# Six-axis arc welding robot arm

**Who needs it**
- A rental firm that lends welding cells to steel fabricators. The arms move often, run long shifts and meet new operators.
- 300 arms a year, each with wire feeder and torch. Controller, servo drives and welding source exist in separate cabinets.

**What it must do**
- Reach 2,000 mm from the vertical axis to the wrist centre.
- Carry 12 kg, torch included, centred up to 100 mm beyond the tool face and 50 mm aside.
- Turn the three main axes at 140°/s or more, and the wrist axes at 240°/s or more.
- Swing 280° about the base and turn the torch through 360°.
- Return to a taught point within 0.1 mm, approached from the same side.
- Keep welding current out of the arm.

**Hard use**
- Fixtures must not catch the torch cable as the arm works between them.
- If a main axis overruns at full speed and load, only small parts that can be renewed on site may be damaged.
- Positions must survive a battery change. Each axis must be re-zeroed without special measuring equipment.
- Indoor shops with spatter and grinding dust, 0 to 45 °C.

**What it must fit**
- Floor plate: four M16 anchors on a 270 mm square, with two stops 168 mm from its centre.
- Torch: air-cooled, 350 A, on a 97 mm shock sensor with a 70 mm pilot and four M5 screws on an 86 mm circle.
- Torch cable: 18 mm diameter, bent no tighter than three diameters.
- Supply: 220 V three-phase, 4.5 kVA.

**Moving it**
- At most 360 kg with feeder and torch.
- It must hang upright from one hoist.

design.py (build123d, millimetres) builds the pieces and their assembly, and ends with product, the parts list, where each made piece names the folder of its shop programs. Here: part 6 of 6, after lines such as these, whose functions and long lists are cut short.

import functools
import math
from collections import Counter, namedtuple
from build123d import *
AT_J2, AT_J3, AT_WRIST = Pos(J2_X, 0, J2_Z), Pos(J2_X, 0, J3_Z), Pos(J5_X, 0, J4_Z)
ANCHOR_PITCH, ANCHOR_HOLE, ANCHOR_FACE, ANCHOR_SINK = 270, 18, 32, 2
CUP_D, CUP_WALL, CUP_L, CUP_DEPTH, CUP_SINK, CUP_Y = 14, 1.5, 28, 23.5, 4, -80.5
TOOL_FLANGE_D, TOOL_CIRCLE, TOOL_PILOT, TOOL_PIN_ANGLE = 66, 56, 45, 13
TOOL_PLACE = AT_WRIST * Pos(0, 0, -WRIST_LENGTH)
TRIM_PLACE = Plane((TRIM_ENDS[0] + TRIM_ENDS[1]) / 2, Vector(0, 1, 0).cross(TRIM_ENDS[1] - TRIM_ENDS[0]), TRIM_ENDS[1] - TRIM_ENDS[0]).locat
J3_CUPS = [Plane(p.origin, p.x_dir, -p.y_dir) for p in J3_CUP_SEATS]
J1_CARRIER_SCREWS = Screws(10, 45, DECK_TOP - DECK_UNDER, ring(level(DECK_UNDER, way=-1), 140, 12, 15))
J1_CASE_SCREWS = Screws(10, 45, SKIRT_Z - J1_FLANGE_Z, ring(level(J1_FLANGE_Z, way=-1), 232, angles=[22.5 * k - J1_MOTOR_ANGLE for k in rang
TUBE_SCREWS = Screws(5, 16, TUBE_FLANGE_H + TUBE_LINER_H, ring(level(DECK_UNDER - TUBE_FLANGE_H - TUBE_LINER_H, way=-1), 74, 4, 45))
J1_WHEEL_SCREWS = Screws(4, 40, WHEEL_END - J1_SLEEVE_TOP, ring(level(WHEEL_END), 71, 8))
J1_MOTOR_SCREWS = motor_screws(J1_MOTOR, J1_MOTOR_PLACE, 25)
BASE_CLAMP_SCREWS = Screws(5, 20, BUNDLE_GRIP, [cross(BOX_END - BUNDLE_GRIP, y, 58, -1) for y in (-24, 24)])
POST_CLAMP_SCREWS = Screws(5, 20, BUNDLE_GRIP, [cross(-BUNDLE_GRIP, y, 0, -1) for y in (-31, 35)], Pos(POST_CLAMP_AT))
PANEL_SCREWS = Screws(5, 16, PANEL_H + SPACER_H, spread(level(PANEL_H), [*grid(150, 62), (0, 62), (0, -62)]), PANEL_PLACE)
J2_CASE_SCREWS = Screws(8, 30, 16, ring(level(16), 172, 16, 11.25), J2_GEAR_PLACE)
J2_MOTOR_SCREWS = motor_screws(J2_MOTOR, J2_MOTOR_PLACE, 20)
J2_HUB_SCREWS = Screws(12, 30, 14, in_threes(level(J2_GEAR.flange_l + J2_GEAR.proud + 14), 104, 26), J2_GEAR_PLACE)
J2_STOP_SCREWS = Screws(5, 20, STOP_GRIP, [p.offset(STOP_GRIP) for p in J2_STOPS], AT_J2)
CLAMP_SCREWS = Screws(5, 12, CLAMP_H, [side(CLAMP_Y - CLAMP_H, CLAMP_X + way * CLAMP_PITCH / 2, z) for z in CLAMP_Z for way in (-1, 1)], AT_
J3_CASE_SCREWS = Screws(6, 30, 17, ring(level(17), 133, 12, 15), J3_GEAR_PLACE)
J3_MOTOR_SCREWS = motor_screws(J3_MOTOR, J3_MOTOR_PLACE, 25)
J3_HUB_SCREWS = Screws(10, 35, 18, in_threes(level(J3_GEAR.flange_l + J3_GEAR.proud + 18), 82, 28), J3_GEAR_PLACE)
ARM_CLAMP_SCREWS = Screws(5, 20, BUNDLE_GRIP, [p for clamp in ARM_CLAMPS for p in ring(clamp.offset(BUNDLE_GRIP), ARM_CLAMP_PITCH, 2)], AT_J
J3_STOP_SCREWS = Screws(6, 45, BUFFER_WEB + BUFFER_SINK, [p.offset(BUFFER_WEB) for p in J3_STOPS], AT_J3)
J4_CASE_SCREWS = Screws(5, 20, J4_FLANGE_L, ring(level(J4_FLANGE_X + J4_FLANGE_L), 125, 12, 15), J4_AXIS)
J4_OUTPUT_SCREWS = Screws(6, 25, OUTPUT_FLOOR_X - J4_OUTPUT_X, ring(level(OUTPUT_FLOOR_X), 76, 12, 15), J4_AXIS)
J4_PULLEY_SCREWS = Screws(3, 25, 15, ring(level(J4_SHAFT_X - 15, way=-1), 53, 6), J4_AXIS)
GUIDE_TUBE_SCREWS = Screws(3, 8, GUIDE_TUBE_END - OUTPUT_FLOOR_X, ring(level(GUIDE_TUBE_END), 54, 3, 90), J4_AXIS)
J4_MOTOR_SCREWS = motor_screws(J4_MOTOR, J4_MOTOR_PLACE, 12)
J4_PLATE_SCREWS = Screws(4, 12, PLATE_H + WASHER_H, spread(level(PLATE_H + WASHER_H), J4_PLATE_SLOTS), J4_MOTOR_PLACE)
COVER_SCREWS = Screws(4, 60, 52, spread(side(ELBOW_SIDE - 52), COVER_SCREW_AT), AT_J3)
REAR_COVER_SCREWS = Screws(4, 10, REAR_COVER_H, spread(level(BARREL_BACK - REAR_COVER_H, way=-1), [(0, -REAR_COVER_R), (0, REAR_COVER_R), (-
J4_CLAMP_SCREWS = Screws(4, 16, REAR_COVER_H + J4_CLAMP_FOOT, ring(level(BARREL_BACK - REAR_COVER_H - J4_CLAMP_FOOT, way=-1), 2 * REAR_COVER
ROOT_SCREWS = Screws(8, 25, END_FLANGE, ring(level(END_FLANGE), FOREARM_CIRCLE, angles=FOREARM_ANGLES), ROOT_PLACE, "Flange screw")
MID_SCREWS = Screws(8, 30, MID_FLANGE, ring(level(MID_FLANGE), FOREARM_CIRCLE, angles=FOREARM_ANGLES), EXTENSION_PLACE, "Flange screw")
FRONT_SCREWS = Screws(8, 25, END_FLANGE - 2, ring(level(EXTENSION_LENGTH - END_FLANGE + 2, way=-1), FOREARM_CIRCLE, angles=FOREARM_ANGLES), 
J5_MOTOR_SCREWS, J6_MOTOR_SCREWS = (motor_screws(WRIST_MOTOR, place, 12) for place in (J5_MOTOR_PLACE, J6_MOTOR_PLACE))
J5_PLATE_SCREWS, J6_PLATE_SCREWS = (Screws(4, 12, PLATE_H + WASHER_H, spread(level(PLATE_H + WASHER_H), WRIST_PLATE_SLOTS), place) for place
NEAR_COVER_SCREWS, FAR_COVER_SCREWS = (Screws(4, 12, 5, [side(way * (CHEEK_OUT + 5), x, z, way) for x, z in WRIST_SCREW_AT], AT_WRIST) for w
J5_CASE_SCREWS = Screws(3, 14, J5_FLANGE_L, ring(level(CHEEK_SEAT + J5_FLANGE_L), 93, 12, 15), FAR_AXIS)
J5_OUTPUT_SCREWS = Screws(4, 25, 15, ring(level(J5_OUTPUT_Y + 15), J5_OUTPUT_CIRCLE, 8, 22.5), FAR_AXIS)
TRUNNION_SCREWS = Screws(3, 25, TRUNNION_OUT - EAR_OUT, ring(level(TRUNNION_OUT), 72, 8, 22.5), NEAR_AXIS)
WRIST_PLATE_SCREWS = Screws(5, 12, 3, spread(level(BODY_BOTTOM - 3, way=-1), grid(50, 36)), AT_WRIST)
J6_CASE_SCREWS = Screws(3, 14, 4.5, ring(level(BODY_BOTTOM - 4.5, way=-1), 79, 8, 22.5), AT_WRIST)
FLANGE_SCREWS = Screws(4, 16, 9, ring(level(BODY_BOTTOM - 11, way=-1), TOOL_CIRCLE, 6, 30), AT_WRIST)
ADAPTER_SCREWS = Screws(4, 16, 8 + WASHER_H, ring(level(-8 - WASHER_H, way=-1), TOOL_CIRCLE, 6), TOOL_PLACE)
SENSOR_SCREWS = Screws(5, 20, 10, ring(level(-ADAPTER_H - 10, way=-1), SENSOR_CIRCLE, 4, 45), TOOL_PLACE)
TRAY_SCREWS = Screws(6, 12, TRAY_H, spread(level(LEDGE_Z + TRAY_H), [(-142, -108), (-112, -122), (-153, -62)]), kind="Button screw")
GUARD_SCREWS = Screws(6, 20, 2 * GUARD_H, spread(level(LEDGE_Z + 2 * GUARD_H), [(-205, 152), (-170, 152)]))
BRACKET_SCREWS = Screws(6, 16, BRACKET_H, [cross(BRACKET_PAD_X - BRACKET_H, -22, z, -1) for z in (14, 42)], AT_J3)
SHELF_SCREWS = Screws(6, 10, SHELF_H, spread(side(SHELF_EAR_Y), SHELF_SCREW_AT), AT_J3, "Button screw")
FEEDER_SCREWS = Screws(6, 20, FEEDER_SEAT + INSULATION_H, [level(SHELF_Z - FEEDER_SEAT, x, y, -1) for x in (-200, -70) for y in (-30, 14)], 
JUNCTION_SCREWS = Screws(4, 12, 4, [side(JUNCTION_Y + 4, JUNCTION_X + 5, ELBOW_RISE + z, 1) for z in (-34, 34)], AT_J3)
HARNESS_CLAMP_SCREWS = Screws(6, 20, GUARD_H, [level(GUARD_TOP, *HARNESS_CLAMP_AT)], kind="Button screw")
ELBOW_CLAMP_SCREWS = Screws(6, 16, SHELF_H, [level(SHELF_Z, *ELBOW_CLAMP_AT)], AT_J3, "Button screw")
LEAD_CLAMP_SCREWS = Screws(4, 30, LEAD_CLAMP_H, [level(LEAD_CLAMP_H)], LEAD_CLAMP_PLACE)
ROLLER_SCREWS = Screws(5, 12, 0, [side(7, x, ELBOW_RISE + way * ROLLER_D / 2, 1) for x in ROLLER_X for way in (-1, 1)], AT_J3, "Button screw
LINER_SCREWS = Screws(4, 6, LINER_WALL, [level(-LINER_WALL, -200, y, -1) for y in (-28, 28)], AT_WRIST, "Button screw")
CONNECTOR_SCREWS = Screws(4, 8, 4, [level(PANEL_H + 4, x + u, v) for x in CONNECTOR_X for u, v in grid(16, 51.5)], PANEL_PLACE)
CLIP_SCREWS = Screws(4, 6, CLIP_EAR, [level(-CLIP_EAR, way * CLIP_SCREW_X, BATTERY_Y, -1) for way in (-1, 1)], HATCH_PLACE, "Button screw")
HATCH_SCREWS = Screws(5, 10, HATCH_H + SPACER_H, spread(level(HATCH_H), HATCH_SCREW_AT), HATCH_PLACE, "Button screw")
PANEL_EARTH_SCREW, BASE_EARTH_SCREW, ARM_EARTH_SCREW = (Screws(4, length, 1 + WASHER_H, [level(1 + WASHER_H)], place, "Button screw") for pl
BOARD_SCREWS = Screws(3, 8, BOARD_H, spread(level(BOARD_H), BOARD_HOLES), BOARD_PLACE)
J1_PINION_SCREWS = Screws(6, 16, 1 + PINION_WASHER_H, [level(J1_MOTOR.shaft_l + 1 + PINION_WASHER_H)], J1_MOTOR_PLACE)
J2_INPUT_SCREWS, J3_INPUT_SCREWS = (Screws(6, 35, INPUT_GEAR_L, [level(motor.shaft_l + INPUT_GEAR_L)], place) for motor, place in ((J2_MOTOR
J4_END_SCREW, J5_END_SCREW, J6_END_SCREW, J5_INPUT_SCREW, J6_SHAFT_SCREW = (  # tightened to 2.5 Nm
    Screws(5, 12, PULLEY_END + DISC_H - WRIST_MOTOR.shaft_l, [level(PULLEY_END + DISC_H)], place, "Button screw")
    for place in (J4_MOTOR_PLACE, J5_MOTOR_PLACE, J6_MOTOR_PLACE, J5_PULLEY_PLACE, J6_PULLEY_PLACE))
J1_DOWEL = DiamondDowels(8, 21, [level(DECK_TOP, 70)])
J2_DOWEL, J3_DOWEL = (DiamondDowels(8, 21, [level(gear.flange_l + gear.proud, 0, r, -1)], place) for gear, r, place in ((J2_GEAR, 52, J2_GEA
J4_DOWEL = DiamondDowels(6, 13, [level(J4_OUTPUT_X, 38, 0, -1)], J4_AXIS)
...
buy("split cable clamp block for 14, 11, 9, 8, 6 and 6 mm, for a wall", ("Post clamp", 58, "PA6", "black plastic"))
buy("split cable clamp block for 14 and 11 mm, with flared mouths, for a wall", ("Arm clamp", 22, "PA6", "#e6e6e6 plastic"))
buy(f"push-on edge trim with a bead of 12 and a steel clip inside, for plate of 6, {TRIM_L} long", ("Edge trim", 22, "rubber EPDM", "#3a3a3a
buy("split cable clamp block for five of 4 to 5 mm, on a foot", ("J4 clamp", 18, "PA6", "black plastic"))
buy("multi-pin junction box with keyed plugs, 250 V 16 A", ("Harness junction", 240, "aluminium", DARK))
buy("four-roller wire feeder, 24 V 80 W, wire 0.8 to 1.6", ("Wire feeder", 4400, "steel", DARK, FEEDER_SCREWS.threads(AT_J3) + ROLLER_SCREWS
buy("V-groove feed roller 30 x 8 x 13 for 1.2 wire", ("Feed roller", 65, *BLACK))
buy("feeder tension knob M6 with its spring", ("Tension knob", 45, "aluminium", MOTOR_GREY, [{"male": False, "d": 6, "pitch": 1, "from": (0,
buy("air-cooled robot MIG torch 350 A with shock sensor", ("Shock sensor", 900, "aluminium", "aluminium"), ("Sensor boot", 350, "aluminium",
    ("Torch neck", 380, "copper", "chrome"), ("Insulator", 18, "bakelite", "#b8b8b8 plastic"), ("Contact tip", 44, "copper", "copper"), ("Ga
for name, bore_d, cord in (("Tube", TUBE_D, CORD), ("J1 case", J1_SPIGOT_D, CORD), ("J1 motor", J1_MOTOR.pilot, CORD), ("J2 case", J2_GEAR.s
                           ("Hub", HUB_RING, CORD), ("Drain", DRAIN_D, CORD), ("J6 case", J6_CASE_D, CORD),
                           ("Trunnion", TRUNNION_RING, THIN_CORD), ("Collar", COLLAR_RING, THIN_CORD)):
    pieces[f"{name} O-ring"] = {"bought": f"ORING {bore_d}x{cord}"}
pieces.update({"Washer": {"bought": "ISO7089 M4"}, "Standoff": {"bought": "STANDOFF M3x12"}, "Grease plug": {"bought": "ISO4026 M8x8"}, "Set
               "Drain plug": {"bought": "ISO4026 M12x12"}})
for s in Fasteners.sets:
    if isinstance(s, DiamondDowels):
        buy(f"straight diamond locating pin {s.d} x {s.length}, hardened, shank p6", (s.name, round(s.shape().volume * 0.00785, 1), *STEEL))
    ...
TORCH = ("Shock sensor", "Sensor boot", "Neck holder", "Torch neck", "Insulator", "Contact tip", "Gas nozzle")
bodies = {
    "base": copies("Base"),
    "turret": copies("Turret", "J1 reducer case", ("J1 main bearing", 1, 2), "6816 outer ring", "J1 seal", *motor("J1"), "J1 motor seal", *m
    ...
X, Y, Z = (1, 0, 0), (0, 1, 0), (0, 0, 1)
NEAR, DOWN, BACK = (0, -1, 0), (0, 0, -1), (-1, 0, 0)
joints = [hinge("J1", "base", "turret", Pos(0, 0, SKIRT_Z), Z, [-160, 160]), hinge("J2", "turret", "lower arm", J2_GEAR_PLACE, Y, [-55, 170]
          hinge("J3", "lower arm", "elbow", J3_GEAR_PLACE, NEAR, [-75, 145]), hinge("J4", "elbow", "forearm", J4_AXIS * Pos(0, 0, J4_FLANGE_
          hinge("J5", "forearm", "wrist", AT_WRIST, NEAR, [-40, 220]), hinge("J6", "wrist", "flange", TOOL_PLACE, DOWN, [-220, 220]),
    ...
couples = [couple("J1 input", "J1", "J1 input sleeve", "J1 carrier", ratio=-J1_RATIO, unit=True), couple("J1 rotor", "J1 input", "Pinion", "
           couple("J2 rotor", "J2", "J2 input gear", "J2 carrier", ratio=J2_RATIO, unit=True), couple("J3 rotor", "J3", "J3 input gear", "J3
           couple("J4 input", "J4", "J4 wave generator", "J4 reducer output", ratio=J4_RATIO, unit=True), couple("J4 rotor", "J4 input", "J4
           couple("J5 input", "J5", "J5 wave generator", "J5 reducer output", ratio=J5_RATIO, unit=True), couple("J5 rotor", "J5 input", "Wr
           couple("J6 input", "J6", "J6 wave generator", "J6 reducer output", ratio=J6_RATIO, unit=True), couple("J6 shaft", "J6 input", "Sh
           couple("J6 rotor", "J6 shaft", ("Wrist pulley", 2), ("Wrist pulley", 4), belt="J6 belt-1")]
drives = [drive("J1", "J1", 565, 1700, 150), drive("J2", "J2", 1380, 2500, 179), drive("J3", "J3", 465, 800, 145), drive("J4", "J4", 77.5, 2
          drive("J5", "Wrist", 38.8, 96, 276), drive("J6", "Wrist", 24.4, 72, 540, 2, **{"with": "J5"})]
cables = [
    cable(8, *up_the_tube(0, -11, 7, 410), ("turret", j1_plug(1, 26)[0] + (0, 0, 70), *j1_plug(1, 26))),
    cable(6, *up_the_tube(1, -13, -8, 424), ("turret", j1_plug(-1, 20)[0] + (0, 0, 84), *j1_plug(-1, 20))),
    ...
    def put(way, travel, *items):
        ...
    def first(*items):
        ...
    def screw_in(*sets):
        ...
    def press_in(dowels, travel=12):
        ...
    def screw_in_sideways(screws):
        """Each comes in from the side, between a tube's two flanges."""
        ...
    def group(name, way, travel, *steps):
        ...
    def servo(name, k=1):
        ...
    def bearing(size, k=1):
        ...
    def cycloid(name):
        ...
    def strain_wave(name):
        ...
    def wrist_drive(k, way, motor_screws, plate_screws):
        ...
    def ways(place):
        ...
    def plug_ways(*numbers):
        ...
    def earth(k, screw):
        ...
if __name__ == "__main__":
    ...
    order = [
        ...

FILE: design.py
        *group("turret", Z, 140, first("Turret"), put(DOWN, 5, "J1 case O-ring"),
               *group("J1 reducer", DOWN, 70, first(*cycloid("J1"), "J1 input sleeve"), put(Z, 10, "Centre gear"), *screw_in(J1_WHEEL_SCREWS), put(Z, 12, *bearing("6816"))), *screw_in(J1_CASE_SCREWS)),
        *screw_in(J1_CARRIER_SCREWS), put(DOWN, 230, "Cable tube"), put(DOWN, 230, "Tube liner"), put(DOWN, 10, ("Liner spacer", 1, 2, 3, 4)), *screw_in(TUBE_SCREWS), *earth(2, BASE_EARTH_SCREW),
        put(Z, 20, "J1 seal"), *plug_ways(1), put(Z, 5, "J1 motor O-ring"),
        {"put": copies("Base clamp"), "path": [(-50, 0, 0), (0, 0, 15), (-70, 0, 0)]}, *screw_in(BASE_CLAMP_SCREWS), put(BACK, 10, "Post clamp"), *screw_in(POST_CLAMP_SCREWS),
        *group("J1 motor", Z, 70, first(*servo("J1")), put(DOWN, 60, "J1 motor seal"), put(DOWN, 50, "Pinion"), put(DOWN, 5, "Pinion washer"), *screw_in(J1_PINION_SCREWS)), *screw_in(J1_MOTOR_SCREWS),
        put(NEAR, 70, "J2 seal"), *group("J2 motor", Y, 80, first(*servo("J2")), put(NEAR, 50, "J2 input gear"), *screw_in(J2_INPUT_SCREWS)), *screw_in(J2_MOTOR_SCREWS),
        put(NEAR, 5, "J2 case O-ring"), put(NEAR, 60, *cycloid("J2")), *screw_in(J2_CASE_SCREWS), *plug_ways(2),
        *group("lower arm", NEAR, 40, first("Lower arm"), put(Y, 25, ("Stop block", 1, 2)), *screw_in(J2_STOP_SCREWS), put(Y, 10, ("Hub O-ring", 1, 2)), put(Y, 20, ("Arm grommet", 1, 2)), *earth(3, ARM_EARTH_SCREW),
               press_in(J2_DOWEL), press_in(J3_DOWEL), *(put(ways(AT_J2 * p.location), CUP_SINK + 1, ("Crash cup", k)) for k, p in enumerate(J3_CUPS, 1)),
               put(Y, 10, ("Arm clamp", 1, 2)), *screw_in(ARM_CLAMP_SCREWS)),
        *screw_in(J2_HUB_SCREWS), put(NEAR, 20, "J2 hub cap"),
        *group("elbow", Y, 50, first("Elbow housing"), put(NEAR, 45, "J3 seal"),
               *group("J3 motor", Y, 80, first(*servo("J3")), put(NEAR, 50, "J3 input gear"), *screw_in(J3_INPUT_SCREWS)), *screw_in(J3_MOTOR_SCREWS),
               put(NEAR, 5, "J3 case O-ring"), put(NEAR, 50, *cycloid("J3")), *screw_in(J3_CASE_SCREWS), put(NEAR, 30, ("Buffer", 1, 2)), *screw_in(J3_STOP_SCREWS), *plug_ways(3),
               put(X, 140, *strain_wave("J4")), *screw_in(J4_CASE_SCREWS), put(X, 15, "J4 seal"),
               *group("J4 output", X, 55, first("J4 output flange"), press_in(J4_DOWEL), press_in(ROOT_DOWEL)), *screw_in(J4_OUTPUT_SCREWS), put(BACK, 30, "J4 hollow pulley"), *screw_in(J4_PULLEY_SCREWS),
               *group("J4 motor", NEAR, 60, first(*servo("J4")), put(BACK, 30, "J4 motor plate"), *screw_in(J4_MOTOR_SCREWS), put(BACK, 30, "J4 motor pulley")),
               put(BACK, 5, ("Washer", 1, 2, 3)), *screw_in(J4_PLATE_SCREWS),
               put(BACK, 25, "J4 belt"), put(BACK, 10, "J4 pulley disc"), *screw_in(J4_END_SCREW), put(X, 180, "Guide tube"), *screw_in(GUIDE_TUBE_SCREWS)),
        *screw_in(J3_HUB_SCREWS), put(NEAR, 20, "J3 hub cap"), put(NEAR, 10, ("Clamp plate", 1, 2)), *screw_in(CLAMP_SCREWS),
        put(X, 10, "Root tube"), *screw_in_sideways(ROOT_SCREWS), press_in(MID_DOWEL), put(X, 10, "Extension"), *screw_in_sideways(MID_SCREWS),
        put(X, 20, "Cable divider"), press_in(FRONT_DOWEL), put(X, 10, "Wrist housing"), *screw_in_sideways(FRONT_SCREWS),
        put(X, 420, "Throat liner"), *screw_in(LINER_SCREWS),
        *group("wrist", X, 140, first("Wrist body"), put(DOWN, 75, "J6 seal"), put(DOWN, 5, "J6 case O-ring"), *plug_ways(4, 5),
               *group("J6 reducer", DOWN, 70, first(*strain_wave("J6")), put(Z, 20, "Ring mitre gear"), *(put(ways(place), 10, ("Set screw", k + 1)) for k, place in enumerate(set_screws) if k),
                      put(DOWN, 10, "Wrist plate"), *screw_in(J6_CASE_SCREWS)), *screw_in(WRIST_PLATE_SCREWS)),
        press_in(J5_DOWELS, 40), put(Y, 35, *strain_wave("J5")), *screw_in(J5_CASE_SCREWS, J5_OUTPUT_SCREWS),
        *group("trunnion", NEAR, 60, first("Trunnion"), put(Y, 30, *bearing("6816", 2)), put(Y, 8, "Trunnion O-ring"), put(NEAR, 20, *bearing("6902", 2)),
               *group("J6 shaft", Y, 60, first("J6 shaft"), put(NEAR, 50, *bearing("6902")), put(NEAR, 45, "Shaft spacer")), put(Y, 25, "J6 shaft seal"), put(Y, 20, "Shim"),
               put(ways(J6_SHAFT_PLACE * key_plane(0).location), 8, "Key"), put(Y, 20, "Shaft mitre gear"), put(ways(set_screws[0]), 10, "Set screw"),
               put(ways(J6_SHAFT_PLACE * key_plane(0).location), 8, ("Key", 2))), *screw_in(TRUNNION_SCREWS),
        *wrist_drive(1, Y, J5_MOTOR_SCREWS, J5_PLATE_SCREWS), *wrist_drive(2, NEAR, J6_MOTOR_SCREWS, J6_PLATE_SCREWS), put(Y, 30, ("Wrist pulley", 3)), put(NEAR, 30, ("Wrist pulley", 4)),
        put(Y, 20, "J5 belt"), put(NEAR, 20, "J6 belt"), put(Y, 10, ("Wrist pulley disc", 1, 3)), put(NEAR, 10, ("Wrist pulley disc", 2, 4)), *screw_in(J5_END_SCREW, J5_INPUT_SCREW, J6_END_SCREW, J6_SHAFT_SCREW),
        *group("flange", DOWN, 100, first("Tool flange"), press_in(J6_DOWEL), press_in(TOOL_DOWEL), put(Z, 20, "Wrist sleeve"), put(Z, 10, "Sleeve mouth"), put(Z, 75, "Collar O-ring")), *screw_in(FLANGE_SCREWS),
        put(NEAR, 30, "Near wrist cover"), put(Y, 30, "Far wrist cover"), *screw_in(NEAR_COVER_SCREWS, FAR_COVER_SCREWS),
        *group("rear cover", BACK, 10, first("Rear cover"), put(NEAR, 10, "Lead grommet")), *screw_in(REAR_COVER_SCREWS), put(BACK, 10, "J4 clamp"), *screw_in(J4_CLAMP_SCREWS),
        put(NEAR, 90, "Elbow cover"), *screw_in(COVER_SCREWS), put(Y, 10, "Harness junction"), *screw_in(JUNCTION_SCREWS),
        put(Z, 5, "Lead clamp"), *screw_in(LEAD_CLAMP_SCREWS),
        put(Z, 10, "Cable tray"), *screw_in(TRAY_SCREWS),
        *group("guard", Z, 10, first("Harness guard"), put(Plane(TRIM_PLACE).x_dir, 20, "Edge trim"), put(DOWN, 10, "Harness clamp"), *screw_in(HARNESS_CLAMP_SCREWS)), put(Y, 60, "Back plate"), *screw_in(GUARD_SCREWS),
        put(BACK, 10, "Gasket"), put(BACK, 10, ("Gasket spacer", *range(1, 7))),
        *group("connector plate", BACK, 40, first("Connector plate"), put(BACK, 25, "Connector", "Signal connector"), *screw_in(CONNECTOR_SCREWS), *earth(1, PANEL_EARTH_SCREW)), *screw_in(PANEL_SCREWS),
        put(BACK, 10, "Hatch gasket"), put(BACK, 10, ("Gasket spacer", *range(7, 11))),

        *group("battery hatch", BACK, 40, first("Battery hatch"), put(BACK, 15, ("Standoff", 1, 2, 3, 4)), put(X, 10, "Battery board"), put(X, 10, "Backup cell"), put(X, 10, ("Backup cell", 2)),
               put(X, 25, "Battery clip"), *screw_in(BOARD_SCREWS, CLIP_SCREWS)), *screw_in(HATCH_SCREWS),
        put(BACK, 10, "Feeder bracket"), *screw_in(BRACKET_SCREWS), *group("feeder", NEAR, 10, first("Wire feeder"), put(Y, 20, ("Feed roller", 1, 3)), put(Y, 20, ("Feed roller", 2, 4)), *screw_in(ROLLER_SCREWS),
               put(Z, 20, ("Tension knob", 1, 2)), put(DOWN, 10, "Feeder insulation"), put(DOWN, 10, "Feeder shelf"), put(DOWN, 10, ("Insulating bush", 1, 2, 3, 4)),
               put(DOWN, 5, ("Feeder washer", 1, 2, 3, 4)), *screw_in(FEEDER_SCREWS), put(DOWN, 10, ("Harness clamp", 2)), *screw_in(ELBOW_CLAMP_SCREWS)), *screw_in(SHELF_SCREWS),
        put(DOWN, 10, "Torch adapter"), put(DOWN, 12, ("Washer", *range(10, 16))), *screw_in(ADAPTER_SCREWS), press_in(SENSOR_DOWEL), put(DOWN, 10, TORCH[0]), put(DOWN, 60, SENSOR_SCREWS), put(DOWN, 10, *TORCH[1:])]

    pressed = [("J1 seal", "Turret"), ("J1 motor seal", "J1 motor"), ("J2 seal", "Turret"), ("J3 seal", "Elbow housing"), ("J4 seal", "Elbow housing"), ("6816 inner ring", "Centre gear"), (("6816 inner ring", 2), "Trunnion"),
               *((("6902 inner ring", k), "J6 shaft") for k in (1, 2)), *((("Standoff", k), "Battery hatch") for k in (1, 2, 3, 4)), *((("Arm grommet", k), "Lower arm") for k in (1, 2)), ("Lead grommet", "Rear cover"),
               ("J6 seal", "Wrist body"), ("J6 shaft seal", "Trunnion"), ("Cable divider", "Extension"), ("Sleeve mouth", "Wrist sleeve")]
    doweled = [(J1_DOWEL, "Base"), (J2_DOWEL, "Lower arm"), (J3_DOWEL, "Lower arm"), (J4_DOWEL, "J4 output flange"), (ROOT_DOWEL, "J4 output flange"), (MID_DOWEL, "Root tube"), (FRONT_DOWEL, "Extension"),
               (J5_DOWELS, "Wrist body"), (J6_DOWEL, "Tool flange"), (TOOL_DOWEL, "Tool flange"), (SENSOR_DOWEL, "Torch adapter")]
    bonded = [("6816 outer ring", "Turret"), (("6816 outer ring", 2), "Wrist housing"), *((("6902 outer ring", k), "Trunnion") for k in (1, 2)),
              *((("Crash cup", k), "Lower arm") for k in (1, 2))]  # with a retaining compound that a puller breaks

    product = {
        "name": "Six-axis arc welding robot",
        "yearly": 300,
        "pieces": pieces,
        "bodies": bodies,
        "joins": [[*copies(*pair), how] for how, pairs in (("press", pressed), ("glue", bonded), ("clamp", [("Edge trim", "Harness guard")]), ("snap", [("Sleeve mouth", "Wrist sleeve")])) for pair in pairs]
                 + [[name, f"{piece}-1", "press"] for dowels, piece in doweled for name in dowels.names],
        "joints": joints,
        "couples": couples,
        "drives": drives,
        "tools": [{"on": "Tool flange-1", "at": tuple(TOOL_PLACE.position), "payload_kg": 12}],
        "cables": cables,
        "order": order,
        "show": [{"move": {"J1": -85, "J2": 25, "J3": -20, "J4": 40, "J5": 45, "J6": -115}, "seconds": 1.6},
                 {"move": {"J1": -30, "J2": 40, "J3": 5, "J4": 0, "J5": 35, "J6": -30}, "seconds": 1},
                 {"move": {"J1": 20, "J2": 40, "J3": 5, "J4": 0, "J5": 35, "J6": 20}, "seconds": 1.8, "steady": True},
                 {"move": {"J1": 80, "J2": 5, "J3": 15, "J4": -60, "J5": 70, "J6": 115}, "seconds": 1},
                 {"move": {"J1": 0, "J2": 0, "J3": 0, "J4": 0, "J5": 0, "J6": 0}, "seconds": 1}],
        "stands": False,
        "mounted": ["Base-1"],
        "spec": {"mates": [["Base-1", f"holes {ANCHOR_PITCH}"], ["Tool flange-1", f"PCD {TOOL_CIRCLE}"]], "volts": 220, "watts": 4500,
                 "grams": 313000 + 7000},
    }
